The customer hires out equipment for short-run electronics to start-ups, repair shops and colleges. They want a desktop SMT pick-and-place machine: it lifts parts from tape feeders by vacuum and sets them on pasted boards. We'd build 200 a year.

What it must do:
- Two nozzles, each turning its part, with 10 g on each. Both horizontal axes run at 1 m/s.
- 40 feeder places. They own the feeders: Yamaha CL type, 16 mm pitch, each fired by its own pulse of air. Each has a 4 mm locating pin and a 4 mm air pin 88 mm apart, and offers its part 57 mm beyond the locating pin, on the side away from the air pin.
- Boards up to 280 x 200 mm, and strips down to 15 mm deep. Parts up to 8 mm tall.
- Parts placed within 0.1 mm, whatever way they lie in the tape.

Where it works:
- On a bench, in a space 800 wide, 1,050 deep and 750 mm high, moving parts included.
- No more than 100 kg, the limit of their lift table.
- One 230 V socket, 1 kW, and shop air at 6 bar.

How it gets treated: it goes out by van every few weeks and lands on benches that aren't level. Hirers are often new to such machines. They'll drive an axis into its end at full speed, and that must do no damage. Nozzles must change without tools. The depot wants to swap motors and electrics with hand tools, without taking the machine apart.

There must be a stop button at the front that halts every axis, and the machine may only start again after a separate, deliberate press.

The designer's answer:

**Forty feeders in 800 mm**

The feeders set the layout. In one row, 40 places at 16 mm put the outer ones 624 mm apart. A motor, coupling, bearings and carriage need some 380 mm beyond the travel, so the machine would be about 1,000 mm wide. Two banks of 20, front and rear, bring the outer places to 304 mm. The board lies between the banks, and a bridge carries the head over all of it. The pick lines are then 374 mm apart.

Between its switches the bridge travels 464 mm and the head 311 mm. For both nozzles to reach every feeder, X would need 304 + 24 = 328 mm. As drawn, the two outermost left places of each bank are served by the left nozzle alone; the customer has yet to be asked whether that will do.

**Driving the bridge from one side**

At 10 m/s², about 9 kg of bridge and head (an estimate) needs 90 N, plus what the spinning parts take. A belt would give the speed, but its tension would need checking between hires. I choose 16 mm ball screws. A 10 mm lead would need 6,000 rpm for 1 m/s. The Y screw, 622 mm between bearings with a root near 13.8 mm, should stay below 15.1 x 10⁷ x 13.8 / 622² = 5,400 rpm. With a 20 mm lead, a 3,000 rpm servo gives exactly 1 m/s. A 400 W motor of 1.27 N m pushes 2π x 0.9 x 1.27 / 0.02 = 359 N, and 1,070 N at its peak. The coupling takes 4 N m against a peak of 3.8.

A screw in the middle would stand in the head's way, and a second one would have to be kept in step. So one screw lies on the left beam, beside the left rail. With the head at the far right, 385 mm from the screw, the bridge tries to swing with some 17 N m. Two short blocks 60 mm apart resist that with about 0.3 kN each, and with 1.2 kN when the end switch stops the bridge at 42 m/s², against a rating of 5.3 kN. One standard block runs on the right rail.

Both screws share one housing design: the servo on one end, a coupling in the window, and two 7001 angular contact bearings. The far end floats 0.8 mm each way. A 620 mm screw that warms by 30 K grows 0.2 mm.

The bridge is a 46 x 28 mm aluminium bar, pocketed from below. Under 40 N at mid-span it sags 0.02 mm. The right beam, 27 mm high over 470 mm between posts, sags about 0.03 mm under 60 N. Sprung nozzle tips absorb both.

**Two nozzles on one belt**

A Z motor for each nozzle would add 285 g to the head, and each slider would drop when the power goes. Instead one NEMA 17 turns a belt, and each strand carries a slider: one goes down as the other rises. They balance, so they need no brake. At 0.3 N m on a 6.4 mm pulley radius the belt pulls about 45 N; two sliders of some 0.2 kg each need 8 N at 20 m/s².

The stroke is 16 mm each way. Level, the tips pass 11 mm over the highest part of the board holder, so an 8 mm part clears by 3 mm. Fully down, a tip reaches 2 mm below the top of a 1.6 mm board, and its spring takes that up.

Hollow-shaft steppers turn the nozzles, with the vacuum passing through the shaft. Two balls under a stretched O-ring hold each nozzle, so it pulls out by hand. Two upward cameras stand 24 mm apart, like the nozzles, and see both parts at once. A third camera on the head finds the board's marks.

**Holding the board**

The front rail is fixed on two 12 mm rods and its lip is the datum. The rear rail slides on ball bushes, locks with thumb screws, and carries a jaw pressed by three springs. Both lips lean over the board, so the springs also press it down. The opening runs from about 10 to 224 mm.

**What 200 a year allows**

That number doesn't carry press tools or castings. The base is 2 mm steel, laser-cut, folded and welded, with flat bars and square tubes inside to carry the deck. Its floor is 3 mm. The deck is 15 mm aluminium plate, and posts, bridge, housings and the head's plate, carriage and sliders are milled from 6061 and anodised. Dowels place the main pieces; where two pins in one joint would fight, one sits in a round hole and the other in a slot. The left rail lies against pins; the right one is set parallel by running the bridge.

Two pieces have a constant section of their own, which is extruded: the right beam and the feeder manifolds. The buffers are the one moulded piece, in TPU, six to a machine and so 1,200 a year. They taper by 1 degree and leave a plain two-plate mould.

**Stopping, air and cables**

The stop button drops a contactor that feeds servos, steppers and feeder valves, while a second contact makes the drives brake. Only the green button closes the contactor again. A switch stands at least 10 mm before each buffer. Stopping from 1 m/s in 10 mm takes 50 m/s²: 135 N for a 2.7 kg head, and some 375 N for the bridge in its 12 mm. The spinning parts act like some 7 kg more on each axis, which makes about 490 and 670 N, within the 1,070 N peak. Each millisecond that switch and drive take to react costs another 1 mm, so that delay must be measured.

Each feeder has its own valve under its bank. The ejectors sit on the head, which keeps the vacuum lines short. Cables and tubes run through one chain beside the left beam and another behind the bridge. Beyond 132 mm to the right, the second chain starts to bend inside its upper hood, and at the buffer it would press some 4 mm into a full-length floor. So the hood's floor ends at the chain's last pin.

**Building and mending it**

The base is welded and coated first. Both equipment plates are built on the bench and go in through the side openings. Then come the deck with its board holder, the feeder banks, posts and beams, Y drive, bridge, X drive, head, chains and covers. A servo comes off with four screws and one coupling clamp. Each equipment plate lies on four posts that stay on the floor, and its four screws go in from above, through the side opening. With screws under the floor the machine would have to stand on blocks, and someone would reach under 80 kg. The plate comes out at the side once the side panel is off, its leads and any tubes are disconnected and the four screws are out.

**Check against the brief**

- Feeder places: met, 40, with the left-hand limit above. The pick height, the feeders' hold on the plate, which has no latch, and the seal of their air pins must be tried with the customer's own.
- Speed: met, 1 m/s on both axes.
- Payload: missed at full acceleration until each machine has a second pair of nozzles, which by sum hold 10 g on smooth tops wider than 4 mm; still missed on other tops, where 10 g holds only when slowed. A 1.7 mm bore at 80 kPa holds 0.18 N against a weight of 0.10 N. With friction of 0.3, a 10 g part slips above about 2.5 m/s² sideways; at 10 m/s² the limit is about 4 g, or 3 g with both axes speeding up at once. Lifted at more than 8 m/s², a 10 g part drops off. For such parts each machine must come with a further pair of nozzles with a 4 mm opening: π/4 x 4² x 0.08 = 1.0 N, where both axes together, at 14.1 m/s², need 0.01 x (14.1 / 0.3 + 9.8) = 0.57 N. They only grip smooth tops wider than that; the rest need a rubber cup or gripper, or a controller that slows them.
- Boards: met, 280 x 200 mm and strips of 15 mm. The right nozzle misses the first 19 mm at the left of the longest boards.
- Part height: met over the board holder, 8 mm with 3 mm to spare. Where they cross an 8 mm part already on the board, the controller must carry such parts one at a time, with their nozzle raised by 4 mm, which leaves 1.9 mm.
- Placing within 0.1 mm: to be tested. The head hangs on one X block, and 0.1 mrad of tilt there moves a tip, 110 mm lower, by 0.011 mm. A warm screw's 0.2 mm of growth alone exceeds the limit, so how the controller corrects for it has to be worked out. The nozzles turn 180 degrees each way, enough for any lie in the tape.
- Space: met for the machine without feeders and guard. 688 mm wide and 637 mm high; 861 mm deep at rest and 919 mm with the bridge fully back. How far the customer's feeders stand out at front and rear must be measured.
- Benches that aren't level: met, four screwed feet with 20 mm of adjustment.
- Mass: about 80 kg by estimate without guard and travel clamps, to be weighed with them.
- Power: to be measured. Two 400 W drives and a 150 W supply make 950 W before losses, but moving the bridge takes far less than its drive's rating. Air at 6 bar: met, the feeder valves take 7.
- Full-speed crash: to be tested. The switches should stop the axis first. If one fails, the bridge and its spinning parts bring some 8 J to less than 3 mm of TPU before the buffer's sleeves, at least 2.7 kN. Longer buffers on stronger screws, and the coupling's load, must be worked out before the test.
- Hirers new to such machines: missed until the machine has a guard.
- Travel by van: missed until the bridge and head have travel clamps.
- Nozzles without tools: met. Stop and restart: met while the contactor opens; how a welded one is kept from letting the axes restart is still to be designed.
- Depot repairs: met for the two servos; to be tried for the head's small motors and for the electrics, as the inner screws of their plates lie some 310 mm inside the side openings.

Weak spots remain. The machine is open, and an axis can push with 1,070 N, so hirers who are new to it need a guard. Before release it must get one that fits the space and the 20 kg left and acts like the stop button when opened; how it closes round the feeders has to be worked out, and the stopping time tested. Nothing locks the bridge and head in the van; they must be strapped. Both need a travel clamp before the first hire; where it grips, what load the van's jolts put on it and how the drives stay off while it is on have to be worked out. The model lacks the guard, the travel clamps and the nozzles with a 4 mm opening.

design.py (build123d, millimetres) builds the pieces and their assembly, and ends with product, the parts list, where each made piece names the folder of its shop programs. Its other words: bodies: what moves as one, the first standing still; joins: how the copies of a body hold; joints: a tree, each at 0 in the pose drawn; holds_by: the pair that keeps a setting, or hand, or load; stops: copies that meet at the end of a range; couples: gears, screws, belts and cables; springs: their two ends; cables: drawn only; order: each copy with the way it comes from, and how far; show: about six seconds of the product at work; slings: cloth or cord fast to two bodies; yearly: how many are made in a year; spec: the ratings, loads, sizes and flows of such a product; drives: what moves each axis; tools: tool points with their payload; unit: two parts of one bought reducer or screw. Part 1 of 5:

FILE: design.py
"""Desktop SMT pick-and-place machine: ball-screw gantry, two nozzles, two banks of 20 feeder places."""
import math
from contextlib import contextmanager

from build123d import *

# x runs right from the middle of the feeder bay, y back from the toe of the legs, z up from the bench.

RIGHT, LEFT, BACK, FRONT, UP, DOWN = (Vector(v) for v in ((1, 0, 0), (-1, 0, 0), (0, 1, 0), (0, -1, 0), (0, 0, 1), (0, 0, -1)))

# ---- Metric screws: pitch, clearance hole, counterbore, cap head diameter, key
METRIC = {2: (0.4, 2.4, 4.4, 3.8, 1.5), 2.5: (0.45, 2.9, 5.2, 4.5, 2), 3: (0.5, 3.4, 6.5, 5.5, 2.5), 4: (0.7, 4.5, 8, 7, 3),
          5: (0.8, 5.5, 10, 8.5, 4), 6: (1, 6.6, 11, 10, 5), 8: (1.25, 9, 14.5, 13, 6), 12: (1.75, 13, 20, 18, 10)}
CLINCH = {3: (4.2, 6.3, 1.5), 4: (5.4, 7.9, 2)}  # self-clinching nuts, which give sheet its threads: hole, body, height

PIN_D, PIN_L = 4, 12  # dowel pins, half in each piece
POST_PIN_D, POST_PIN_L, POST_PIN_Y = 5, 16, 29  # one in each end of a post
DATUM_D, DATUM_L, DATUM_PROUD = 3, 10, 3  # pins that a rail is pushed against
PIN_GRIP = 0.02  # the piece that keeps a pin is reamed so much under size
PIN_SLOT_W, PIN_SLOT_L, PIN_SEAT = PIN_D + 0.02, PIN_D + 1, PIN_L / 2 + 1  # F8 slot for the second pin of a pair
PIN_LEAD_IN = 0.3

# ---- Base
SHEET, BEND_R = 2, 2
BEND = SHEET + BEND_R  # outside radius of a fold
BASE_LEFT, BASE_RIGHT, BASE_DEPTH = -376, 298, 806
BASE_Z, BASE_TOP = 32, 232
LEAN = 16  # the leg fronts lean back by this angle
BAY_HALF, BAY_DEPTH = 191, 250
REAR_BAY_Y = 750  # clears the rear valves
FLOOR_T = 3
FLOOR_TOP, UNDER_TOP = BASE_Z + FLOOR_T, BASE_TOP - SHEET
FEET = [(-318, 30), (256, 30), (-345, 775), (265, 775)]
FOOT_D, FOOT_NUT_H, BOSS_D, BOSS_H = 66, 6, 25, 15
PANEL_Y, PANEL_Z, PANEL_L, PANEL_H = 431, 133, 716, 148
PANEL_SCREWS = [(k * 174, v) for k in range(-2, 3) for v in (-64, 64)]
VENT_L, VENT_W = 90, 4
RIGHT_VENTS = [(u, v) for u in (-285, -95, 95, 285) for v in (-36, 36)] + [(u, 0) for u in (-190, 0, 190)]
LEFT_VENTS = [(138 * k + 58 * row - 268, 36 - 36 * row) for row, places in enumerate(((0, 2, 3, 4), range(4), range(4))) for k in places]
BAY_PANEL_Z, BAY_PANEL_L, BAY_PANEL_H = 98, 318, 96
BAY_PANEL_SCREWS = [(x, BAY_PANEL_Z + v) for x in (-151, 0, 151) for v in (-40, 40)]
BEARER_X, BEARER_Y, BEARER_W, BEARER_T = (-225, 222), (160, 790), 30, 10  # inner frame
BEARER_HOLES, UPRIGHT_Y = (178, 270, 400, 660), (300, 715)
DECK_BOLTS = [(BEARER_X[0], y) for y in BEARER_HOLES[1:]] + [(BEARER_X[1], y) for y in BEARER_HOLES if y != BEARER_HOLES[1]]
CABLE_EXIT, GROMMET_D = (-300, 728), 40
CAMERA_CABLE = (52, 340)
LEG_FACE = Plane(origin=(0, 0, BASE_Z), x_dir=RIGHT, z_dir=FRONT.rotate(Axis.X, -LEAN))  # outside of the leg fronts, y up the slope
PLATE_AT, PLATE_L, PLATE_H, PLATE_T = (-284, 137), 124, 68, 1.5  # button plate
PLATE_SCREWS = [(u, v) for u in (-57, 57) for v in (-29, 29)]
START_AT, STOP_AT = (-25, -3), (26, -3)
POWER_AT, USB_AT, USB_PITCH = (246, 98), ((222, 56), (270, 56)), 30
INLET_AT, FAN_AT, REGULATOR_AT = (-140, 110), (120, 115), (-30, 150)  # rear wall
OUTLET_SIDE, OUTLET_DROP, OUTLET_OUT, AIR_TURN = 34, 23, 24, 28  # the regulator's outlet, and room for its tube's quarter turn
AIR_ENTRY = (REGULATOR_AT[0] + OUTLET_SIDE + AIR_TURN, REGULATOR_AT[1] - OUTLET_DROP)
VIDEO_AT, SHELL_EARTH, FAN_PITCH = (45, 85), (-100, 90), 71.5  # rear wall
LEAD_SLOT, LEAD_SLOT_Z = (80, 16), UNDER_TOP - 20  # valve leads and air pass the liners here
APRON_Y, APRON_TOP, APRON_T, APRON_FACE, APRON_SLOPE, APRON_FOLD = 136, 216, 1.5, 24, 62, 55
APRON_TAB, APRON_TAB_W = 15, 18

# ---- Equipment plates, in their own coordinates
GEAR_L, GEAR_W, GEAR_LIFT = 310, 360, 10
POWER_PLATE_AT, CONTROL_PLATE_AT = (-205, 507), (125, 507)
GEAR_FEET = [(x, y) for x in (-140, 140) for y in (-168, 168)]
DRIVES_AT, DRIVE_EARS = ((-62, -88), (-62, 62)), [(x, y) for x in (-82, 82) for y in (-45, 45)]
SUPPLY_AT, SUPPLY_HOLES = (92, -70), [(x, y) for x in (-38.5, 38.5) for y in (-58.5, 58.5)]
CONTACTOR_AT, CONTACTOR_EARS = (110, 100), [(-17.5, -34), (17.5, 34)]
TERMINALS_AT, TERMINAL_EARS = (55, 100), [(0, -40), (0, 40)]
EARTH_AT, LUG_T, LUG_L, LUG_BARREL, LOCK_WASHER_T = (60, 165), 0.75, 11, 3.3, 0.9
DISTRIBUTOR_AT, DISTRIBUTOR_EARS = (-45, 110), [(0, -40), (0, 40)]
COMPUTER_AT, COMPUTER_EARS = (48, -85), [(x, y) for x in (-96, 96) for y in (-45, 45)]
BOARD_T, BOARD_LIFT = 1.6, 8
MOTION_BOARD, MOTION_AT = (160, 100), (60, 85)
VALVE_BOARD, VALVE_BOARDS_AT = (120, 60), ((-105, -85), (-105, 85))
HEAD_BOARD, LIGHT_BOARD = (52, 60), (66, 50)
BOARD_INSET, BOARD_SPAN = 4, 130
MOTION_PLUGS = {"supply": (-62, -42), "motors": (63, 42), "x drive": (-73, 22), "y drive": (-73, -6), "valves": (-42, 42), "head": (30, 42), "x home": (22, -44), "y home": (36, -44),
                "x limit": (74, -28), "y limit": (74, -14), "light": (49, -44), "stop": (10, -43), "usb": (-14, -24)}
VALVE_PLUGS = {"supply": (-45, 21), "in": (-38, -22), "out": (38, -22), "valves": (10, 22)}
HEAD_PLUGS = {"trunk": (0, 16), "z": (-13, 3), "home": (13, 3), "ejector 1": (-12, -7), "ejector 2": (12, -7), "r1": (-9, -18), "r2": (9, -18)}
LIGHT_PLUG, LENS_HOLE = (0, 20), 16

# ---- Deck, posts and beams
DECK_LEFT, DECK_RIGHT, DECK_T, DECK_HALF = -250, 244, 15, 327
MIDDLE = 477  # deck, feeder banks and board holder are symmetric about this y
DECK_TOP = BASE_TOP + DECK_T
NOTCH_HALF, NOTCH_DEPTH = 168, 45
POST_H, POST_D, POST_FOOT, POST_FOOT_T, POST_CAP_T = 121, 70, 96, 11, 9
POST_CAP, POST_SCREW_Y, WINDOW_W, WINDOW_H = 94, 41, 46, 100
LEFT_POST_W, RIGHT_POST_W = 50, 40
LEFT_POSTS, RIGHT_POSTS = [(-225, 198), (-225, 748)], [(224, 278), (224, 748)]
BEAM_Z, SEAT_Z = DECK_TOP + POST_H, 395
LEFT_BEAM_T = 12
RIGHT_BEAM = [(-19, 0), (19, 0), (19, 4), (15, SEAT_Z - BEAM_Z), (-15, SEAT_Z - BEAM_Z), (-19, 4)]  # its section
BEAM_MARKS, BEAM_MARK_D, BEAM_MARK_L = (3, 24), 2.5, 2  # two small holes in its front end
GUSSET_SCREWS, GUSSET_SCREW_Y = (48, 88), -30  # on the left posts

# ---- Size 15 low profile rail
RAIL_W, RAIL_H, RAIL_PITCH, RAIL_SINK, PLUG_D, PLUG_T = 15, 12.5, 60, 5.3, 7.5, 1.1
BLOCK_H, BLOCK_W, BLOCK_L, SHORT_BLOCK_L, BLOCK_PITCH = 24, 34, 57, 40, 26
BUFFER_L, BUFFER_W, BUFFER_H, BUFFER_PITCH, BUFFER_SEAT, BUFFER_SLEEVE = 20, 28, 17, 9, 12, 5
Y_RAIL_L, Y_RAIL_HOLES, X_RAIL_L, X_RAIL_HOLES = 588, 10, 389, 7
LEFT_RAIL, RIGHT_RAIL = (-262, 521), (224, 544)  # middle of each
LEFT_BLOCKS = (455, 515)
X_DATUMS = (-150, -30, 90, 150)  # from the middle of the rail
Y_DATUMS = (-270, -90, 90, 270)  # beside the left rail, the master; the right one is set to it by running the bridge

# ---- Screw drives, in their own coordinates: z along the screw from the motor's flange, y up
SCREW_D, LEAD, STARTS = 16, 20, 4
HOUSING, HOUSING_L = 60, 78
SERVO_PCD, SERVO_PILOT, SERVO_SHAFT, SERVO_BODY, SERVO_L = 70, 50, 14, 76, 98  # 60 mm servo flange
SERVO_HOLES = [(SERVO_PCD / 2 * math.cos(math.radians(a)), SERVO_PCD / 2 * math.sin(math.radians(a))) for a in (45, 135, 225, 315)]
HOUSING_SCREWS, HOUSING_FLOOR = [(x, z) for x in (-16, 16) for z in (22, 42)], 10
HOUSING_PINS = [(0, 68), (0, 14)]  # the first lies under the bearings
GUARD_AT, GUARD_W, GUARD_L, GUARD_SCREWS = 32, 46, 64, [(x, z) for x in (-18, 18) for z in (-27, 27)]  # plate over the Y coupling
COUPLING_Z, COUPLING_D, COUPLING_L = 15, 32, 32
BEARING_Z, SHOULDER_Z = 60, 76  # two 7001 bearings
LOCK_NUT_L, LOCK_NUT_NOSE, SPANNER_ROOM = 11, 4, 30  # a 19 mm socket reaches the lock nut from the motor's side
CAP, CAP_T, CAP_GAP, CAP_SCREWS = 44, 8, 0.2, [(x, y) for x in (-17, 17) for y in (-17, 17)]
NUT_D, NUT_L, NUT_FLANGE, NUT_FLANGE_T, NUT_PCD = 28, 32, 48, 10, 38
NUT_BLOCK_BORE = NUT_D + 0.4  # the X nut finds the screw's line before its flange is tightened
NUT_SCREWS = [(NUT_PCD / 2 * math.cos(math.radians(a)), NUT_PCD / 2 * math.sin(math.radians(a))) for a in (60, 120, 240, 300)]
SUPPORT_SEAT, SUPPORT_SHOULDER = 25.98, 2  # N7 for a 6000 bearing, and the shoulder behind it
END_FLOAT = 0.8  # the far journal's room each way in its bearing, for the screw's length and warmth
SUPPORT_W, SUPPORT_T, SUPPORT_TOP, SUPPORT_FOOT_T, SUPPORT_SCREWS = 44, 12, 18, 8, [(-6, 17), (6, 17)]
SUPPORT_PINS = [(-16, 17), (16, 17)]
Y_THREAD, X_THREAD = 620, 400
Y_SCREW_X, Y_MOTOR_Y = -220, 120
Y_SCREW_Z = BEAM_Z + LEFT_BEAM_T + HOUSING / 2
Y_DRIVE = Plane(origin=(Y_SCREW_X, Y_MOTOR_Y, Y_SCREW_Z), x_dir=LEFT, z_dir=BACK).location

# ---- Bridge, in its own coordinates: y from its front face, z from its underside
BRIDGE_Y, BRIDGE_Z = 502, SEAT_Z + BLOCK_H
BRIDGE = Pos(0, BRIDGE_Y, BRIDGE_Z)
BRIDGE_LEFT, BRIDGE_RIGHT, BRIDGE_D, BRIDGE_H = -281, 243, 46, 28
SADDLE_T, SADDLE_W, SADDLE_SCREWS = 12, 37, [(-258, 8), (-258, 38)]
SADDLE_PINS, SADDLE_LIP = [(-276, 5), (-276, 41)], 3  # the pins and the lip on the blocks keep the bridge square
SUPPORT_RELIEF = 16  # the bridge's rear edge passes over the Y end support
X_RAIL_X, X_RAIL_Z, X_BLOCK_X = 14, 16, 5
X_MOTOR_X, X_NUT_X = -290, -25
X_DRIVE = BRIDGE * Plane(origin=(X_MOTOR_X, BRIDGE_D / 2, BRIDGE_H + HOUSING / 2), x_dir=BACK, z_dir=RIGHT).location
NUT_PLATE_T, NUT_PLATE_TOP, NUT_PLATE_SCREWS = 17, 36, [(-12.5, 26), (12.5, 26)]  # from the Y screw's axis
X_TRAY_SCREWS = [(x, 41) for x in (-180, -65, 50, 165)]
# The nut block and the nut plate pass 1 mm over a switch 10 or more before each buffer; from full speed X stops in 5 and Y in 8
X_HOME, X_LIMIT = (-160, 6), (181, 6)
Y_HOME, Y_HOME_LEAD, Y_LIMIT, Y_LIMIT_LEAD = (-236, 278), (-236, 318), (-236, 759), (-236, 804)
BRIDGE_EARTH = (-228, 20)  # on its rear face
Y_RANGE = [LEFT_RAIL[1] - Y_RAIL_L / 2 - LEFT_BLOCKS[0] + SHORT_BLOCK_L / 2, LEFT_RAIL[1] + Y_RAIL_L / 2 - LEFT_BLOCKS[1] - SHORT_BLOCK_L / 2]
X_RANGE = [X_RAIL_X - X_BLOCK_X + way * (X_RAIL_L - BLOCK_L) / 2 for way in (-1, 1)]
RIGHT_BLOCK = RIGHT_RAIL[1] + (Y_RAIL_L - BLOCK_L) / 2 - Y_RANGE[1]  # meets its rear buffer together with the left side

# ---- Cable chains and their trays
CHAIN_W, CHAIN_H, CHAIN_PITCH, CHAIN_END = 48, 32, 20, 24
CHAIN_SCREWS, CHAIN_WALL, CHAIN_PIN, CHAIN_FLOOR = (-12, 12), 1.5, 4, 5
Y_CHAIN_X, Y_CHAIN_R, Y_LOOP, Y_CHAIN_FIXED, Y_CHAIN_MOVING = -316, 72, 338, 486, 513
X_CHAIN_Y, X_CHAIN_R, X_LOOP, X_CHAIN_END = 584, 74, 118, 24
OUTER, INNER, LAYER_AT_END, LAYER_IN_BEND = 1, -1, 5, 7  # shelves part the Y chain's lines into two layers
Y_FIXED_SCREWS, Y_MOVING_SCREWS = ([(Y_CHAIN_X + u, y + CHAIN_END / 2) for u in CHAIN_SCREWS] for y in (Y_CHAIN_FIXED, Y_CHAIN_MOVING))
X_FIXED_SCREWS = [(X_CHAIN_END - CHAIN_END / 2, X_CHAIN_Y + v) for v in CHAIN_SCREWS]
TRAY_LEFT, TRAY_RIGHT, TRAY_TOP, TRAY_LIP, GUSSET_Y, GUSSET_R = -354, -288, 381, 13, -50, 98
GUSSET_HOLE = (-57, 106)  # from the foot of the post
CLIP_AT, CLIP_D, CLIP_T, CLIP_SCREW = (-306, 565), 12, 1.2, 14  # grips the Y servo's leads under the tray
TRAY_EARTH = (-335, 630)  # earth stud under the tray
CAGE_TOP = TRAY_TOP + 2 * Y_CHAIN_R
CAGE_SCREWS = [(24.5, 20), (24.5, 66)]  # height and place along the X drive housing
CAGE_EARTH = (-42, 18)  # earth stud of the bridge
X_TRAY = (-205, 226, 134)  # left end, right end, rear edge

# ---- Head, in its own coordinates: y from the front of the head plate
HEAD_Y, HEAD_Z = 440, 400
HEAD = Pos(0, HEAD_Y, HEAD_Z)
HEAD_HALF, HEAD_T, HEAD_BOTTOM, HEAD_TOP = 28.5, 10, -8, 198
CARRIAGE_BACK, CARRIAGE_BOTTOM, CARRIAGE_TOP = BRIDGE_Y - BLOCK_H - HEAD_Y, 12, 100
BLOCK_SCREWS = [(X_BLOCK_X + u * BLOCK_PITCH / 2, BRIDGE_Z + X_RAIL_Z - HEAD_Z + v * BLOCK_PITCH / 2) for u in (-1, 1) for v in (-1, 1)]
X_SCREW_Y, X_SCREW_Z = BRIDGE_Y + BRIDGE_D / 2 - HEAD_Y, BRIDGE_Z + BRIDGE_H + HOUSING / 2 - HEAD_Z
NUT_BLOCK_L, NUT_BLOCK_SCREWS = 30, [(x, X_SCREW_Z + v) for x in (-17, -3) for v in (-11, 11)]
PLATE_TO_CARRIAGE = [(x, z) for x in (-7, 7) for z in (35, 77)]
HEAD_PINS = [(7, 22), (7, 90)]
NOZZLE_X, NOZZLE_Y, NOZZLE_TIP, Z_STROKE = 12, -32, -75, 16
Z_RAIL_X, Z_RAIL_L, Z_MID, Z_BLOCK_L, Z_BLOCK_H = 19, 70, 57, 31, 8  # size 7 miniature rail
Z_RAIL_W, Z_DATUM_L, Z_DATUM_H = 7, 54, 1  # both rails lie against a pad between them
Z_RAIL_SCREWS = [15 * k for k in range(-2, 3)]
Z_BLOCK_SCREWS = [(u, v) for u in (-6.5, 6.5) for v in (-6, 6)]
Z_STOPS = [(x, Z_MID + way * (Z_BLOCK_L / 2 + Z_STROKE + METRIC[3][3] / 2)) for x in (-25.5, 25.5) for way in (-1, 1)]
PULLEY_TEETH, BELT_PITCH, BELT_TEETH, BELT_W, BELT_Y = 20, 2, 140, 6, -9.5  # GT2 belt
PULLEY_R = PULLEY_TEETH * BELT_PITCH / (2 * math.pi)
IDLER_Z, BELT_SPAN = 3, (BELT_TEETH - PULLEY_TEETH) * BELT_PITCH / 2
Z_MOTOR_Z, Z_MOTOR_HOLES = IDLER_Z + BELT_SPAN, [(x, y) for x in (-15.5, 15.5) for y in (-15.5, 15.5)]  # NEMA 17
BELT_BACK, CLAMP_Z, CLAMP_SCREWS, CLAMP_SCREW_Y = 6.75, 40, (-3.5, 3.5), -16.5
SLIDER_FRONT, SLIDER_SIDE, SHELF_Z, SHELF_T = -20, 23.5, 7, 3
R_MOTOR_L, R_MOTOR_HOLES = 38, [(x, y) for x in (-8, 8) for y in (-8, 8)]  # NEMA 8
HOLDER_D, HOLDER_L, HOLDER_Z, SHANK_D, SOCKET_L, SEAT_L, DETENT_Z, HOLDER_SCREW_Z = 11, 54, -50, 6, 11, 10, 5, 50
BALL_D, BALL_R, RING_GROOVE = 2.5, 3.7, 9.6  # detent of the nozzle
BALL_SEAT_D, BALL_SEAT_R = 2.6, 3.05  # where the full diameter of a ball's seat ends
TIP_D, TIP_BORE = 3.5, 1.7  # at 80 kPa it holds 0.18 N
Z_HOME, Z_HOME_TURN = (-22.5, -2.5), -30  # the left slider covers it from mid-stroke down
MARK_CAMERA_Y, CAMERA_EARS = 24, (-16, 16)
HEAD_BOARD_Z, HEAD_BOARD_LIFT = 144, 50
ARM_TOP, ARM_HALF, ARM_END = 172, 24, 172
ARM_SCREWS, ARM_BLOCK_SCREWS = [(19, 155), (33, 155)], [(-8, 157), (8, 157)]
EJECTOR_X, EJECTOR_Y, EJECTOR_SCREWS = (-10, 10), 72, (-20, 20)
RISER_X, RISER, HOOD_X, HOOD, HOOD_L = 17, (50, 25), 24, (60, 40), 56  # rectangular tubes
COVER_T, COVER_HALF, COVER_FRONT, COVER_FACET, COVER_BOTTOM, COVER_CREASE, COVER_TOP, COVER_SLOPE = 1.5, 30, -90, 11, -12, 180, 206, 36
COVER_SLOTS, SLOT_Y, SLOT_Z, SLOT_PITCH, SLOT_L, SLOT_ANGLE = 6, -42, 24, 26.5, 56, 30
COVER_SCREWS = (4, 150)  # at the rear edge

# ---- Feeder bank, in its own coordinates: y from the front edge, z from the deck's top; 16 mm is the pitch of Yamaha CL feeders, which aren't fitted
BANK_Y, BANK_HALF, BANK_D, BANK_T = 136, 187, 112, 14
FEEDERS, FEEDER_PITCH = 20, 16
FEEDER_X = [(k - (FEEDERS - 1) / 2) * FEEDER_PITCH for k in range(FEEDERS)]
BANK_SCREWS = [(x, y) for x in (-177, 177) for y in (42, 96)]
BANK_PINS = [(-177, 69), (177, 69)]
PICK_Y = 290  # where the front bank's feeders offer their parts
MANIFOLD_HALF, MANIFOLD_D, MANIFOLD_H, MANIFOLD_SCREWS = 160, 26, 16, [(x, 4) for x in (-157, -80, 0, 80, 157)]
MANIFOLD_UNDER_SCREWS = [(x, 21) for x in (-144, -48, 48, 144)]  # behind the port seals
GALLERY_D, GALLERY_Y, GALLERY_Z, PORT_Y, VALVE_SCREW_Y, VALVE = 5, 8, -9, 15, (3, 21), 12
GASKET_W, GASKET_T, GASKET_SEAT = 6, 1, 0.8  # round both ports of a valve, squeezed by a fifth
PORT_SEAL = (5, 0.8)  # seat of a 3 x 1 O-ring, squeezed by a fifth
BANKS = [Pos(0, MIDDLE, DECK_TOP) * Rot(0, 0, turn) * Pos(0, BANK_Y - MIDDLE, 0) for turn in (0, 180)]

# ---- Board holder, z from the deck's top
END_PLATE_Y, END_PLATE_HALF, END_PLATE_H, END_PLATE_FOOT = 303, 179, 67, 16
END_PLATE_SCREWS = [(x, -9) for x in (-160, -55, 55, 160)]
HOLDER_Y = END_PLATE_Y + SHEET + 1  # rod supports and chip tray begin here
HOLDER_ENDS = [Pos(0, MIDDLE, DECK_TOP) * Rot(0, 0, turn) * Pos(0, -MIDDLE, 0) for turn in (0, 180)]
ROD_X, ROD_Z, ROD_D, ROD_PLAY, ROD_POCKET, ROD_THREAD = 130, 41, 12, 0.01, 4, 12
ROD_SUPPORT_W, ROD_SUPPORT_T, ROD_SUPPORT_H, ROD_SUPPORT_SCREWS = 30, 10, 56, (-9, 9)
ROD_L = 2 * (MIDDLE - HOLDER_Y - ROD_SUPPORT_T + ROD_POCKET)
CLAMP_RAIL_HALF, CLAMP_RAIL_T, SLIDING_RAIL_T, MOVING_RAIL_Y = 161, 12, 8, 480
CLAMP_RAIL_BOTTOM, LEDGE_Z, CLAMP_RAIL_TOP = -14, 21.5, 24  # from the rods' axes
LEDGE, JAW_LEDGE, LIP_ANGLE = 5, 3, 76  # the lips lean over the board's edges and press it down
LIP = (CLAMP_RAIL_TOP - LEDGE_Z) / math.tan(math.radians(LIP_ANGLE))
BOARD_STOPS = [(x, (CLAMP_RAIL_T - LEDGE) / 2) for x in (-96, -155)]  # the stop screw goes into the second hole for long boards
BUSH_L, BUSH_D, BUSH_FLANGE_T, BUSH_SCREWS, COLLAR_D, COLLAR_L, THUMB_L = 30, 21, 6, (-16, 16), 24, 10, 12  # behind the sliding rail
KEEPER_X, KEEPER_SCREWS = (-156.5, 0, 156.5), (-4, 5)
KEEPER_W, KEEPER_L, JAW_T, JAW_BOTTOM, JAW_STROKE, JAW_PLAY, JAW_PIN_Z = 9, 20, 6, 14, 2, 0.05, 18
JAW_PIN_D, JAW_PIN_L, SPRING_D, SPRING_WIRE, SPRING_COILS, SPRING_FREE, SPRING_L = 3, 20, 5, 0.5, 6, 12.5, 9  # three springs press with 10 to 16 N
CHIP_TRAY_D, CHIP_TRAY_T, CHIP_TRAY_LIFT, CHIP_POCKET, HEAD_SUNK = 57, 7, 60, 2.5, 0.2
CHIP_TRAY_Y = HOLDER_Y + CHIP_TRAY_D / 2
FIXED_RAIL_Y = HOLDER_Y + CHIP_TRAY_D + 1 + CLAMP_RAIL_T / 2
CHIP_TRAY_SCREWS = [(x, y) for x in (-146, 146) for y in (-13.5, 13.5)]
LIGHT_LIFT = 40


# ---------------------------------------------------------------- features

def block(x0, x1, y0, y1, z0, z1, mode=Mode.ADD):
    with Locations(((x0 + x1) / 2, (y0 + y1) / 2, (z0 + z1) / 2)):
        Box(abs(x1 - x0), abs(y1 - y0), abs(z1 - z0), mode=mode)


def rounds(points, way, d, length, mode=Mode.ADD):
    """Cylinders that start at the points and run that way."""
    with Locations(*[Plane(origin=p, z_dir=way).location for p in points]):
        Cylinder(d / 2, length, align=(Align.CENTER, Align.CENTER, Align.MIN), mode=mode)


def drilled(points, way, d, depth):
    rounds(points, way, d, depth, Mode.SUBTRACT)


def tapped(points, way, m, depth):
    """Blind threads, the tap drill going three pitches deeper."""
    drilled(points, way, m, depth)
    drilled(points, way, m - METRIC[m][0], depth + 3 * METRIC[m][0])


def cleared(points, way, m, depth, sink=0):
    """Clearance holes for screws, counterbored by sink."""
    drilled(points, way, METRIC[m][1], depth)
    if sink:
        drilled(points, way, METRIC[m][2], sink)


def drill_point(point, way, d):
    """The 118 degree end of a drilled hole."""
    with Locations(Plane(origin=point, z_dir=way).location):
        Cone(d / 2, 0, 0.3 * d, align=(Align.CENTER, Align.CENTER, Align.MIN), mode=Mode.SUBTRACT)


def lead_in(point, way, d, size=0.5):
    with Locations(Plane(origin=point, z_dir=way).location):
        Cone(d / 2 + size, d / 2, size, align=(Align.CENTER, Align.CENTER, Align.MIN), mode=Mode.SUBTRACT)


def reamed(points, way, d, length, under=0):
    """Blind holes for that length of dowel pin: H7, or undersize for a press fit."""
    drilled(points, way, d - under, length + 1)
    for p in points:
        lead_in(p, way, d - under, PIN_LEAD_IN)


def hole_and_slot(points, way, depth=PIN_SEAT):
    """Takes a pair of dowel pins: the first locates in a reamed hole, the second clocks in a slot that points at the first."""
    hole, slot = (Vector(p) for p in points)
    drilled([hole], way, PIN_D, depth)
    lead_in(hole, way, PIN_D, PIN_LEAD_IN)
    mouth = Plane(origin=slot, x_dir=hole - slot, z_dir=way)
    with BuildSketch(mouth) as section:
        SlotOverall(PIN_SLOT_L, PIN_SLOT_W)
    extrude(section.sketch, amount=depth, mode=Mode.SUBTRACT)
    with BuildSketch(mouth) as rim:
        SlotOverall(PIN_SLOT_L + 2 * PIN_LEAD_IN, PIN_SLOT_W + 2 * PIN_LEAD_IN)
    extrude(rim.sketch, amount=PIN_LEAD_IN, taper=45, mode=Mode.SUBTRACT)


def countersunk(points, way, m, depth):
    """Holes whose ISO 10642 heads lie just under the face."""
    cleared(points, way, m, depth)
    for p in points:
        lead_in(p, way, METRIC[m][1], 1.12 * m + HEAD_SUNK - METRIC[m][1] / 2)


def outline(*corners):
    """A face from corners (u, v) or (u, v, radius)."""
    face = Face(Wire.make_polygon([(c[0], c[1], 0) for c in corners]))
    for c in corners:
        if len(c) > 2:
            face = face.fillet_2d(c[2], [face.vertices().sort_by_distance((c[0], c[1], 0))[0]])
    return face if face.normal_at().Z > 0 else -face


def wall(plane, thickness, *corners):
    extrude(plane * outline(*corners), amount=thickness, dir=plane.z_dir)


def beyond(plane, a, b, angle, t=SHEET, r=BEND_R):
    """The plane of the flange that is folded at the edge a-b: x along the edge, y away from it. The sheet lies on the plane; a positive angle folds to that side."""
    a, b = plane.from_local_coords(a), plane.from_local_coords(b)
    axis = Axis(a + plane.z_dir * (t + r if angle > 0 else -r), b - a)
    return Plane(origin=axis.position + (a - axis.position).rotate(Axis((0, 0, 0), b - a), angle), x_dir=b - a, z_dir=plane.z_dir.rotate(Axis((0, 0, 0), b - a), angle))


def fold(plane, a, b, angle, t=SHEET, r=BEND_R):
    """Adds the bend at the edge a-b and gives the plane of its flange."""
    p, q, n = plane.from_local_coords(a), plane.from_local_coords(b), plane.z_dir
    edge = Face(Wire.make_polygon([p, q, q + n * t, p + n * t]))
    add(Solid.revolve(edge, abs(angle), Axis(p + n * (t + r if angle > 0 else -r), (q - p) * math.copysign(1, angle))))
    return beyond(plane, a, b, angle, t, r)


def shifted(origin, points):
    return [(origin[0] + u, origin[1] + v) for u, v in points]


def at_z(z, points):
    return [(x, y, z) for x, y in points]


def at_y(y, points):
    return [(x, y, z) for x, z in points]


def at_x(x, points):
    return [(x, y, z) for y, z in points]


def seen(frame, points):
    """Points of a frame, in the coordinates that the frame stands in."""
    return [(frame * Pos(*p)).position for p in points]


def board_holes(size):
    """In the corners, and in the middle of a long edge."""
    return [(u * (size[0] / 2 - BOARD_INSET), v * (size[1] / 2 - BOARD_INSET)) for u in ((-1, 0, 1) if size[0] > BOARD_SPAN else (-1, 1)) for v in (-1, 1)]


def rail_holes(count):
    return [(k - (count - 1) / 2) * RAIL_PITCH for k in range(count)]


def buffer_holes(length):
    return [way * (length + BUFFER_L) / 2 + u * BUFFER_PITCH / 2 for way in (-1, 1) for u in (-1, 1)]


def datum_pins(places):
    """Beside a rail that runs along x."""
    return [(u, -(RAIL_W + DATUM_D) / 2) for u in places]


def post_holes(width):
    return [(x, y) for x in (10 - width / 2, width / 2 - 10) for y in (-POST_SCREW_Y, POST_SCREW_Y)]


def slope_y(z):
    """The inside of the leg fronts at this height."""
    return (z - BASE_Z) * math.tan(math.radians(LEAN)) + SHEET / math.cos(math.radians(LEAN))


APRON = Plane(origin=(0, APRON_Y + APRON_T, APRON_TOP), x_dir=RIGHT, z_dir=FRONT)
APRON_HALF = BAY_HALF - 2 * APRON_T
APRON_LOW = beyond(APRON, (APRON_HALF - 2, -APRON_FACE), (2 - APRON_HALF, -APRON_FACE), -APRON_FOLD, APRON_T, APRON_T)
APRON_TABS = [(APRON, (-APRON_HALF, -APRON_TAB_W), (-APRON_HALF, 0)), (APRON, (APRON_HALF, 0), (APRON_HALF, -APRON_TAB_W)),
              (APRON_LOW, (-2, APRON_SLOPE - APRON_TAB_W), (-2, APRON_SLOPE)), (APRON_LOW, (2 * APRON_HALF - 2, APRON_SLOPE), (2 * APRON_HALF - 2, APRON_SLOPE - APRON_TAB_W))]
APRON_SCREWS = [beyond(*tab, 90, APRON_T, APRON_T).from_local_coords((APRON_TAB_W / 2, APRON_TAB - 6, APRON_T)) for tab in APRON_TABS]


# ---------------------------------------------------------------- base

def make_base_shell():
    """Top, sides, leg fronts and leg backs in one blank; the corners are welded and ground."""
    top = Plane.XY.offset(UNDER_TOP)
    left, right, back = BASE_LEFT + BEND, BASE_RIGHT - BEND, BASE_DEPTH - BEND
    setback = BEND * math.tan(math.radians(90 - LEAN) / 2)
    front = (BASE_TOP - BASE_Z) * math.tan(math.radians(LEAN)) + setback
    drop, relief, gap = BASE_TOP - BASE_Z - BEND, 2, 0.2
    face = (BASE_TOP - BASE_Z) / math.cos(math.radians(LEAN)) - setback
    with BuildPart() as shell:
        wall(top, SHEET, (left, front), (-BAY_HALF, front), (-BAY_HALF, BAY_DEPTH, BEND_R), (BAY_HALF, BAY_DEPTH, BEND_R), (BAY_HALF, front), (right, front),
             (right, back), (BAY_HALF, back), (BAY_HALF, REAR_BAY_Y, BEND_R), (-BAY_HALF, REAR_BAY_Y, BEND_R), (-BAY_HALF, back), (left, back))
        for x, a, b in ((left, front + relief, back - relief), (right, back - relief, front + relief)):
            side = fold(top, (x, a), (x, b), -90)
            corners = ((slope_y(BASE_TOP - BEND) + gap, 0), (BASE_DEPTH - SHEET - gap, 0), (BASE_DEPTH - SHEET - gap, drop), (slope_y(BASE_Z) + gap, drop))
            wall(side, SHEET, *[((y - a) * math.copysign(1, b - a), v) for y, v in corners])
        for outer, inner in ((BASE_LEFT, -BAY_HALF), (BASE_RIGHT, BAY_HALF)):
            start = outer + math.copysign(BEND + relief, inner - outer)
            for y, angle, length in ((front, 90 - LEAN, face), (back, 90, drop)):
                a, b = sorted((start, inner), reverse=y == front)
                end = fold(top, (a, y), (b, y), -angle)
                u0, u1 = ((x - a) * math.copysign(1, b - a) for x in (outer, inner))
                wall(end, SHEET, (u0, 0), (u1, 0), (u1, length), (u0, length))
        with BuildSketch(Plane.YZ):
            with Locations((PANEL_Y, PANEL_Z)):
                RectangleRounded(PANEL_L + 2, PANEL_H + 2, 4)
        extrude(amount=-BASE_LEFT, both=True, mode=Mode.SUBTRACT)
        with BuildSketch(LEG_FACE):
            with Locations(PLATE_AT):
                RectangleRounded(PLATE_L - 22, PLATE_H - 16, 4)
            with Locations(shifted(PLATE_AT, PLATE_SCREWS)):
                Circle(CLINCH[3][0] / 2)
            with Locations(POWER_AT):
                Circle(12.2 / 2)
            with Locations(USB_AT):
                RectangleRounded(15.5, 7.5, 0.8)  # USB A plug
                with GridLocations(USB_PITCH, 0, 2, 1):
                    Circle(METRIC[3][1] / 2)
        extrude(amount=-SHEET, mode=Mode.SUBTRACT)
        cleared(at_z(BASE_TOP, DECK_BOLTS), DOWN, 8, SHEET)
        drilled(at_z(BASE_TOP, [CABLE_EXIT]), DOWN, GROMMET_D, SHEET)
        drilled(at_z(BASE_TOP, [CAMERA_CABLE]), DOWN, 24, SHEET)
    return shell.part


def make_front_liner():
    rear, half, high = Plane(origin=(0, BAY_DEPTH + SHEET, BASE_Z), x_dir=RIGHT, z_dir=FRONT), BAY_HALF - BEND_R, UNDER_TOP - BASE_Z
    reach = lambda z: BAY_DEPTH - BEND_R - slope_y(z)
    edge = ((0, 0), (0, reach(BASE_Z)), (high - 3, reach(UNDER_TOP - 3)), (high, reach(UNDER_TOP) - 3), (high, 0))
    with BuildPart() as liner:
        wall(rear, SHEET, (-half, 0), (half, 0), (half, high), (-half, high))
        wall(fold(rear, (-half, 0), (-half, high), 90), SHEET, *edge)
        wall(fold(rear, (half, high), (half, 0), 90), SHEET, *[(high - u, v) for u, v in edge])
        with BuildSketch(rear):
            with Locations((0, BAY_PANEL_Z - BASE_Z)):
                RectangleRounded(BAY_PANEL_L - 32, BAY_PANEL_H - 32, 5)
            with Locations((0, LEAD_SLOT_Z - BASE_Z)):
                SlotOverall(*LEAD_SLOT)
        extrude(amount=SHEET, mode=Mode.SUBTRACT)
        drilled(at_y(BAY_DEPTH, BAY_PANEL_SCREWS), BACK, CLINCH[4][0], SHEET)
        for p in APRON_SCREWS:
            drilled([p], RIGHT * math.copysign(1, p.X), CLINCH[3][0], APRON_T + SHEET)
    return liner.part


def make_rear_liner():
    rear, half, high = Plane(origin=(0, REAR_BAY_Y - SHEET, BASE_Z), x_dir=LEFT, z_dir=BACK), BAY_HALF - BEND_R, UNDER_TOP - BASE_Z
    reach = BASE_DEPTH - SHEET - REAR_BAY_Y - BEND_R
    edge = ((0, 0), (0, reach), (high - 3, reach), (high, reach - 3), (high, 0))
    with BuildPart() as liner:
        wall(rear, SHEET, (-half, 0), (half, 0), (half, high), (-half, high))
        wall(fold(rear, (-half, 0), (-half, high), 90), SHEET, *edge)
        wall(fold(rear, (half, high), (half, 0), 90), SHEET, *[(high - u, v) for u, v in edge])
        with BuildSketch(Plane.XZ.offset(-REAR_BAY_Y)):
            with Locations(INLET_AT):
                RectangleRounded(27.5, 47.5, 1.5)  # IEC C14 inlet with switch
                with GridLocations(40, 0, 2, 1):
                    Circle(CLINCH[3][0] / 2)
            with Locations(SHELL_EARTH):
                Circle(4 / 2)
            with Locations(VIDEO_AT):
                RectangleRounded(17, 7.5, 0.8)  # HDMI A plug
                with GridLocations(USB_PITCH, 0, 2, 1):
                    Circle(METRIC[3][1] / 2)
            with Locations(FAN_AT):
                with GridLocations(FAN_PITCH, FAN_PITCH, 2, 2):
                    Circle(METRIC[4][1] / 2)
                for v in range(-32, 33, 8):
                    with Locations((0, v)):
                        SlotOverall(2 * round(math.sqrt(38 ** 2 - v ** 2)), 5)
            with Locations(REGULATOR_AT):
                with GridLocations(28, 0, 2, 1):
                    Circle(CLINCH[4][0] / 2)
            with Locations(AIR_ENTRY):
                Circle(16 / 2)
            with Locations((0, LEAD_SLOT_Z)):
                SlotOverall(*LEAD_SLOT)
        extrude(amount=SHEET, mode=Mode.SUBTRACT)
    return liner.part


def make_base_floor():
    left, right, back, bay, front = BASE_LEFT + SHEET, BASE_RIGHT - SHEET, BASE_DEPTH - SHEET, BAY_HALF + SHEET, slope_y(FLOOR_TOP)
    with BuildPart() as floor:
        wall(Plane.XY, FLOOR_T, (left, front), (-bay, front), (-bay, BAY_DEPTH + SHEET, BEND), (bay, BAY_DEPTH + SHEET, BEND), (bay, front), (right, front),
             (right, back), (bay, back), (bay, REAR_BAY_Y - SHEET, BEND), (-bay, REAR_BAY_Y - SHEET, BEND), (-bay, back), (left, back))
        cleared(at_z(0, FEET), UP, 12, FLOOR_T)
        cleared(at_z(0, shifted(POWER_PLATE_AT, GEAR_FEET) + shifted(CONTROL_PLATE_AT, GEAR_FEET)), UP, 4, FLOOR_T)
    return floor.part


def make_panel_frame():
    with BuildPart() as frame:
        with BuildSketch():
            RectangleRounded(PANEL_L + 24, PANEL_H + 24, 4)
            RectangleRounded(PANEL_L - 36, PANEL_H - 36, 6, mode=Mode.SUBTRACT)
            with Locations(PANEL_SCREWS):
                Circle(CLINCH[4][0] / 2, mode=Mode.SUBTRACT)
        extrude(amount=SHEET)
    return frame.part


def side_panel(vents):
    with BuildPart() as panel:
        with BuildSketch():
            RectangleRounded(PANEL_L, PANEL_H, 3)
            with Locations(vents):
                SlotOverall(VENT_L, VENT_W, mode=Mode.SUBTRACT)
        extrude(amount=SHEET)
        cleared(at_z(0, PANEL_SCREWS), UP, 4, SHEET)
    return panel.part


def make_left_panel():
    return side_panel(LEFT_VENTS)


def make_right_panel():
    return side_panel(RIGHT_VENTS)


def make_bay_panel():
    with BuildPart() as panel:
        with BuildSketch():
            RectangleRounded(BAY_PANEL_L, BAY_PANEL_H, 4)
        extrude(amount=SHEET)
        cleared(at_z(0, shifted((0, -BAY_PANEL_Z), BAY_PANEL_SCREWS)), UP, 4, SHEET)
    return panel.part


def make_button_plate():
    with BuildPart() as plate:
        with BuildSketch():
            RectangleRounded(PLATE_L, PLATE_H, 3)
        extrude(amount=PLATE_T)
        cleared(at_z(0, PLATE_SCREWS), UP, 3, PLATE_T)
        drilled(at_z(0, [START_AT, STOP_AT]), UP, 22.3, PLATE_T)  # IEC 60947-5-1 panel hole
    return plate.part


def make_apron():
    t, half = APRON_T, APRON_HALF
    with BuildPart() as apron:
        wall(APRON, t, (-half, 0), (-half, -APRON_TAB_W), (2 - half, -APRON_TAB_W), (2 - half, -APRON_FACE), (half - 2, -APRON_FACE), (half - 2, -APRON_TAB_W), (half, -APRON_TAB_W), (half, 0))
        fold(APRON, (half - 2, -APRON_FACE), (2 - half, -APRON_FACE), -APRON_FOLD, t, t)
        wide, knee = 2 * half - 4, APRON_SLOPE - APRON_TAB_W
        wall(APRON_LOW, t, (0, 0), (wide, 0), (wide, knee), (wide + 2, knee), (wide + 2, APRON_SLOPE), (-2, APRON_SLOPE), (-2, knee), (0, knee))
        for tab in APRON_TABS:
            plane = fold(*tab, 90, t, t)
            wall(plane, t, (0, 0), (APRON_TAB_W, 0), (APRON_TAB_W, APRON_TAB, 4), (0, APRON_TAB, 4))
            cleared([plane.from_local_coords((APRON_TAB_W / 2, APRON_TAB - 6))], plane.z_dir, 3, t)
        with BuildSketch(APRON_LOW):
            with Locations([(wide / 2 + x, 48 if k % 2 else 26) for k, x in enumerate(FEEDER_X)]):
                Circle(11 / 2)  # one tube hole for each feeder
        extrude(amount=t, mode=Mode.SUBTRACT)
    return apron.part


def make_bearer():
    with BuildPart() as bar:
        block(-BEARER_W / 2, BEARER_W / 2, 0, BEARER_Y[1] - BEARER_Y[0], 0, BEARER_T)
        drilled([(0, y - BEARER_Y[0], 0) for y in BEARER_HOLES], UP, 8, BEARER_T)
    return bar.part


def make_upright():
    with BuildPart() as tube:
        with BuildSketch():
            RectangleRounded(25, 25, 3)
            RectangleRounded(21, 21, 1, mode=Mode.SUBTRACT)
        extrude(amount=UNDER_TOP - BEARER_T - FLOOR_TOP)
        drilled([(0, -12.5, 20)], BACK, 4.5, 2)  # vent for welding
    return tube.part


def make_foot_boss():
    with BuildPart() as boss:
        rounds([(0, 0, 0)], UP, BOSS_D, BOSS_H)
        chamfer(boss.edges().sort_by(Axis.Z)[-1], 0.5)
        drilled([(0, 0, 0)], UP, 12, BOSS_H)
    return boss.part


def equipment_plate(holes):
    with BuildPart() as plate:
        with BuildSketch():
            RectangleRounded(GEAR_L, GEAR_W, 5)
        extrude(amount=SHEET)
        cleared(at_z(0, GEAR_FEET), UP, 4, SHEET)
        for d, points in holes.items():
            drilled(at_z(0, points), UP, d, SHEET)
    return plate.part


POWER_SCREWS = [p for at in DRIVES_AT for p in shifted(at, DRIVE_EARS)] + shifted(CONTACTOR_AT, CONTACTOR_EARS) + shifted(TERMINALS_AT, TERMINAL_EARS)
CONTROL_SCREWS = shifted(COMPUTER_AT, COMPUTER_EARS) + shifted(DISTRIBUTOR_AT, DISTRIBUTOR_EARS)
BOARD_POSTS = shifted(MOTION_AT, board_holes(MOTION_BOARD)) + [p for at in VALVE_BOARDS_AT for p in shifted(at, board_holes(VALVE_BOARD[::-1]))]


def make_power_plate():
    return equipment_plate({CLINCH[4][0]: POWER_SCREWS, 4: [EARTH_AT], METRIC[3][1]: shifted(SUPPLY_AT, SUPPLY_HOLES)})


def make_control_plate():
    return equipment_plate({CLINCH[4][0]: CONTROL_SCREWS, CLINCH[3][0]: BOARD_POSTS})


def circuit_board(size, lenses=()):
    with BuildPart() as board:
        with BuildSketch():
            Rectangle(*size)
            with Locations(board_holes(size)):
                Circle(3.2 / 2, mode=Mode.SUBTRACT)
            for x in lenses:
                with Locations((x, 0)):
                    Circle(LENS_HOLE / 2, mode=Mode.SUBTRACT)
        extrude(amount=BOARD_T)
    return board.part


def make_motion_board():
    return circuit_board(MOTION_BOARD)


def make_valve_board():
    return circuit_board(VALVE_BOARD)


def make_head_board():
    return circuit_board(HEAD_BOARD)


def make_light_board():
    return circuit_board(LIGHT_BOARD, (-NOZZLE_X, NOZZLE_X))


# ---------------------------------------------------------------- deck, feeder banks and board holder

POST_SCREWS = [p for at in LEFT_POSTS for p in shifted(at, post_holes(LEFT_POST_W))] + [p for at in RIGHT_POSTS for p in shifted(at, post_holes(RIGHT_POST_W))]
POST_PINS = shifted((0, POST_PIN_Y), LEFT_POSTS + RIGHT_POSTS)
on_deck = lambda frames, points: [(p.X, p.Y) for frame in frames for p in seen(frame, at_z(0, points))]
HOLDER_SCREWS = on_deck(HOLDER_ENDS, [(x + u, HOLDER_Y + ROD_SUPPORT_T / 2) for x in (-ROD_X, ROD_X) for u in ROD_SUPPORT_SCREWS])
FOOT_SCREWS = on_deck(HOLDER_ENDS, shifted((0, END_PLATE_Y), END_PLATE_SCREWS))
UP_CAMERA_SCREWS = [(x, CHIP_TRAY_Y + v) for x in (-NOZZLE_X, NOZZLE_X) for v in CAMERA_EARS]
LIGHT_POSTS, TRAY_POSTS = shifted((0, CHIP_TRAY_Y), board_holes(LIGHT_BOARD)), shifted((0, CHIP_TRAY_Y), CHIP_TRAY_SCREWS)

def make_deck():
    front, back = MIDDLE - DECK_HALF, MIDDLE + DECK_HALF
    with BuildPart() as deck:
        wall(Plane.XY, DECK_T, (DECK_LEFT, front), (-NOTCH_HALF, front), (-NOTCH_HALF, front + NOTCH_DEPTH, 10), (NOTCH_HALF, front + NOTCH_DEPTH, 10), (NOTCH_HALF, front), (DECK_RIGHT, front, 3),
             (DECK_RIGHT, back, 3), (NOTCH_HALF, back), (NOTCH_HALF, back - NOTCH_DEPTH, 10), (-NOTCH_HALF, back - NOTCH_DEPTH, 10), (-NOTCH_HALF, back), (DECK_LEFT, back, 3))
        cleared(at_z(DECK_T, DECK_BOLTS), DOWN, 8, DECK_T, 8.5)
        tapped(at_z(DECK_T, POST_SCREWS + on_deck(BANKS, BANK_SCREWS)), DOWN, 6, 10.5)
        reamed(at_z(DECK_T, POST_PINS), DOWN, POST_PIN_D, POST_PIN_L / 2, PIN_GRIP)
        reamed(at_z(DECK_T, on_deck(BANKS, BANK_PINS)), DOWN, PIN_D, PIN_L / 2, PIN_GRIP)
        cleared(at_z(0, HOLDER_SCREWS), UP, 4, DECK_T, 5)
        tapped(at_z(DECK_T, UP_CAMERA_SCREWS + LIGHT_POSTS), DOWN, 3, 8)
        tapped(at_z(DECK_T, TRAY_POSTS + FOOT_SCREWS), DOWN, 4, 9.5)
        drilled(at_z(0, [CAMERA_CABLE]), UP, 16, DECK_T)
        lead_in((*CAMERA_CABLE, 0), UP, 16, 1)
        lead_in((*CAMERA_CABLE, DECK_T), DOWN, 16, 1)
    return deck.part


def make_feeder_plate():
    with BuildPart() as plate:
        with BuildSketch():
            with Locations((0, BANK_D / 2)):
                RectangleRounded(2 * BANK_HALF, BANK_D, 14)
        extrude(amount=BANK_T)
        cleared(at_z(BANK_T, BANK_SCREWS), DOWN, 6, BANK_T, 7)
        hole_and_slot(at_z(0, BANK_PINS), UP)
        cleared(at_z(BANK_T, MANIFOLD_SCREWS), DOWN, 2.5, BANK_T, 4)
        tapped(at_z(0, MANIFOLD_UNDER_SCREWS), UP, 2.5, 6)
        drilled([(x, BANK_D - 15, 0) for x in FEEDER_X], UP, 4.1, BANK_T)  # locating pins of the feeders
        drilled([(x, 9, BANK_T) for x in FEEDER_X], DOWN, 4.1, BANK_T / 2)  # their air pins
        drilled([(x, PORT_Y, 0) for x in FEEDER_X], UP, 2.2, BANK_T / 2)
        drilled([(x, PORT_Y, 0) for x in FEEDER_X], UP, *PORT_SEAL)
        drilled([(x, 0, BANK_T / 2) for x in FEEDER_X], BACK, 4, 5)  # plugged cross drillings, which lead the air to the pins
        drilled([(x, 0, BANK_T / 2) for x in FEEDER_X], BACK, 3.3, PORT_Y + 2)
    return plate.part


def make_manifold():
    """A length of extruded section whose bore is the air gallery; both sealing faces are milled."""
    with BuildPart() as bar:
        block(-MANIFOLD_HALF, MANIFOLD_HALF, 0, MANIFOLD_D, -MANIFOLD_H, 0)
        drilled([(-MANIFOLD_HALF, GALLERY_Y, GALLERY_Z)], RIGHT, GALLERY_D, 2 * MANIFOLD_HALF)
        for way in (LEFT, RIGHT):
            drilled([Vector(0, GALLERY_Y, GALLERY_Z) - way * MANIFOLD_HALF], way, 6, 6)
        drilled([(x, GALLERY_Y, -MANIFOLD_H) for x in FEEDER_X], UP, 2.2, MANIFOLD_H + GALLERY_Z)
        drilled([(x, PORT_Y, -MANIFOLD_H) for x in FEEDER_X], UP, 2.2, MANIFOLD_H)
        tapped([(x, y, -MANIFOLD_H) for x in FEEDER_X for y in VALVE_SCREW_Y], UP, 2.5, 5)
        tapped(at_z(0, MANIFOLD_SCREWS), DOWN, 2.5, 4.7)
        cleared(at_z(-MANIFOLD_H, MANIFOLD_UNDER_SCREWS), UP, 2.5, MANIFOLD_H, 5)
    return bar.part


def make_end_plate():
    """Fences the board holder off from a feeder bank; y = 0 is its outer face."""
    half, high = END_PLATE_HALF, END_PLATE_H - BEND
    with BuildPart() as plate:
        wall(Plane.XY, SHEET, (-half, -END_PLATE_FOOT, 3), (half, -END_PLATE_FOOT, 3), (half, -BEND_R), (-half, -BEND_R))
        wall(fold(Plane.XY, (-half, -BEND_R), (half, -BEND_R), 90), SHEET, (0, 0), (2 * half, 0), (2 * half, high, 1), (0, high, 1))
        cleared(at_z(0, END_PLATE_SCREWS), UP, 4, SHEET)
    return plate.part


def make_rod_support():
    """A rod's end is screwed against the floor of the pocket."""
    with BuildPart() as support:
        block(-ROD_SUPPORT_W / 2, ROD_SUPPORT_W / 2, 0, ROD_SUPPORT_T, 0, ROD_SUPPORT_H)
        drilled([(0, ROD_SUPPORT_T, ROD_Z)], FRONT, ROD_D, ROD_POCKET)
        lead_in((0, ROD_SUPPORT_T, ROD_Z), FRONT, ROD_D)
        countersunk([(0, 0, ROD_Z)], BACK, 4, ROD_SUPPORT_T)
        tapped([(x, ROD_SUPPORT_T / 2, 0) for x in ROD_SUPPORT_SCREWS], UP, 4, 11.5)
    return support.part


def make_guide_rod():
    with BuildPart() as rod:
        rounds([(0, 0, 0)], UP, ROD_D - ROD_PLAY, ROD_L)  # h6, for the ball bushes
        chamfer(rod.edges().filter_by(GeomType.CIRCLE), 0.5)
        tapped([(0, 0, 0)], UP, 4, ROD_THREAD)
        tapped([(0, 0, ROD_L)], DOWN, 4, ROD_THREAD)
    return rod.part


RAIL_END = Plane.YZ.offset(-CLAMP_RAIL_HALF)
RAIL_BACK = SLIDING_RAIL_T / 2
BUSH_HOLES, KEEPER_HOLES = [(x + u, 0) for x in (-ROD_X, ROD_X) for u in BUSH_SCREWS], [(x, z) for x in KEEPER_X for z in KEEPER_SCREWS]
JAW_PINS = [(x, JAW_PIN_Z) for x in KEEPER_X]


def make_board_rail():
    """Fixed on the rods; its lip is the board's datum in y, and the stop screw on its ledge the datum in x."""
    half = CLAMP_RAIL_T / 2
    with BuildPart() as rail:
        wall(RAIL_END, 2 * CLAMP_RAIL_HALF, (-half, CLAMP_RAIL_BOTTOM), (half, CLAMP_RAIL_BOTTOM), (half, LEDGE_Z), (half - LEDGE - LIP, LEDGE_Z), (half - LEDGE, CLAMP_RAIL_TOP), (-half, CLAMP_RAIL_TOP))
        for way in (LEFT, RIGHT):
            drilled([way * ROD_X + BACK * half], FRONT, ROD_D + 0.1, CLAMP_RAIL_T)
            lead_in(way * ROD_X + BACK * half, FRONT, ROD_D + 0.1)
            drilled([way * CLAMP_RAIL_HALF], -way, 6, CLAMP_RAIL_HALF - ROD_X)
            cleared([way * CLAMP_RAIL_HALF], -way, 6, 12)
        tapped(at_z(LEDGE_Z, BOARD_STOPS), DOWN, 2.5, 7)
    return rail.part


def make_sliding_rail():
    """Runs on two ball bushes; its top is the board's rear ledge."""
    with BuildPart() as rail:
        block(-CLAMP_RAIL_HALF, CLAMP_RAIL_HALF, -RAIL_BACK, RAIL_BACK, CLAMP_RAIL_BOTTOM, LEDGE_Z)
        drilled([(x, -RAIL_BACK, 0) for x in (-ROD_X, ROD_X)], BACK, ROD_D + 1, SLIDING_RAIL_T)
        drilled(at_y(-RAIL_BACK, BUSH_HOLES), BACK, 4, SLIDING_RAIL_T)
        cleared(at_y(-RAIL_BACK, KEEPER_HOLES), BACK, 3, SLIDING_RAIL_T, 3)
        reamed(at_y(RAIL_BACK, JAW_PINS), FRONT, JAW_PIN_D, 2 * JAW_PIN_D, PIN_GRIP)
    return rail.part


def make_board_jaw():
    """Lies on the sliding rail and hangs down behind it, where the springs push it against the board."""
    front, back, under = JAW_LEDGE - RAIL_BACK, RAIL_BACK + JAW_T, LEDGE_Z + JAW_PLAY
    with BuildPart() as jaw:
        wall(RAIL_END, 2 * CLAMP_RAIL_HALF, (front, CLAMP_RAIL_TOP), (front + LIP, under), (RAIL_BACK, under), (RAIL_BACK, JAW_BOTTOM), (back, JAW_BOTTOM), (back, CLAMP_RAIL_TOP))
        drilled(at_y(RAIL_BACK, JAW_PINS), BACK, JAW_PIN_D + 0.1, JAW_T)
    return jaw.part


def make_spring_keeper():
    """Seats a jaw spring and ends the jaw's stroke; y = 0 lies on the sliding rail."""
    stop, low, top = JAW_T + JAW_STROKE, KEEPER_SCREWS[0] - KEEPER_W / 2, JAW_PIN_Z + KEEPER_W / 2
    with BuildPart() as keeper:
        wall(Plane.YZ.offset(-KEEPER_W / 2), KEEPER_W, (0, low), (KEEPER_L, low), (KEEPER_L, top), (stop, top), (stop, JAW_BOTTOM - 1), (0, JAW_BOTTOM - 1))
        drilled([(0, stop, JAW_PIN_Z)], BACK, SPRING_D + 0.3, SPRING_L - JAW_STROKE)
        tapped([(0, 0, z) for z in KEEPER_SCREWS], BACK, 3, 8)
    return keeper.part


def make_jaw_spring():
    with BuildPart() as spring:
        rounds([(0, 0, 0)], UP, SPRING_D, SPRING_L)
        drilled([(0, 0, 0)], UP, SPRING_D - 2 * SPRING_WIRE, SPRING_L)
    return spring.part


def make_chip_tray():
    """Pockets for loose chips on both sides of the camera window."""
    with BuildPart() as tray:
        block(-CLAMP_RAIL_HALF, CLAMP_RAIL_HALF, -CHIP_TRAY_D / 2, CHIP_TRAY_D / 2, 0, CHIP_TRAY_T)
        with BuildSketch():
            RectangleRounded(62, 47, 3.5)
        extrude(amount=CHIP_TRAY_T, mode=Mode.SUBTRACT)
        with BuildSketch(Plane.XY.offset(CHIP_TRAY_T)):
            for way in (-1, 1):
                with Locations([(way * x, -13.5) for x in (47, 72)]):
                    RectangleRounded(21, 23, 2.5)
                with Locations([(way * x, y) for x in (97, 122, 147) for y in (-13.5, 13.5)]):
                    RectangleRounded(21, 23, 2.5)
                with Locations([(way * x, 13.5) for x in (47, 72)]):
                    SlotOverall(20, 12)
        extrude(amount=-CHIP_POCKET, mode=Mode.SUBTRACT)
        countersunk(at_z(CHIP_TRAY_T - CHIP_POCKET, CHIP_TRAY_SCREWS), DOWN, 4, CHIP_TRAY_T)
    return tray.part


# ---------------------------------------------------------------- Y axis

def post(width, gusset):
    with BuildPart() as piece:
        with BuildSketch(Plane.YZ):
            Polygon((0, 0), (POST_FOOT / 2, 0), (POST_FOOT / 2, POST_FOOT_T), (POST_D / 2, POST_FOOT_T), (POST_D / 2, POST_H - POST_CAP_T),
                    (POST_CAP / 2, POST_H - POST_CAP_T), (POST_CAP / 2, POST_H), (0, POST_H), align=None)
            mirror(about=Plane.YZ)
            with Locations((0, POST_H / 2)):
                SlotOverall(WINDOW_H, WINDOW_W, rotation=90, mode=Mode.SUBTRACT)
        extrude(amount=width / 2, both=True)
        cleared(at_z(0, post_holes(width)), UP, 6, POST_FOOT_T)
        cleared(at_z(POST_H, post_holes(width)), DOWN, 5, POST_CAP_T)
        drilled([(0, POST_PIN_Y, 0)], UP, POST_PIN_D, POST_PIN_L / 2 + 2)
        drilled([(0, POST_PIN_Y, POST_H)], DOWN, POST_PIN_D, POST_PIN_L / 2 + 2)
        if gusset:
            tapped([(-width / 2, GUSSET_SCREW_Y, z) for z in GUSSET_SCREWS], RIGHT, 4, 9)
    return piece.part


def make_left_post():
    return post(LEFT_POST_W, True)


def make_right_post():
    return post(RIGHT_POST_W, False)
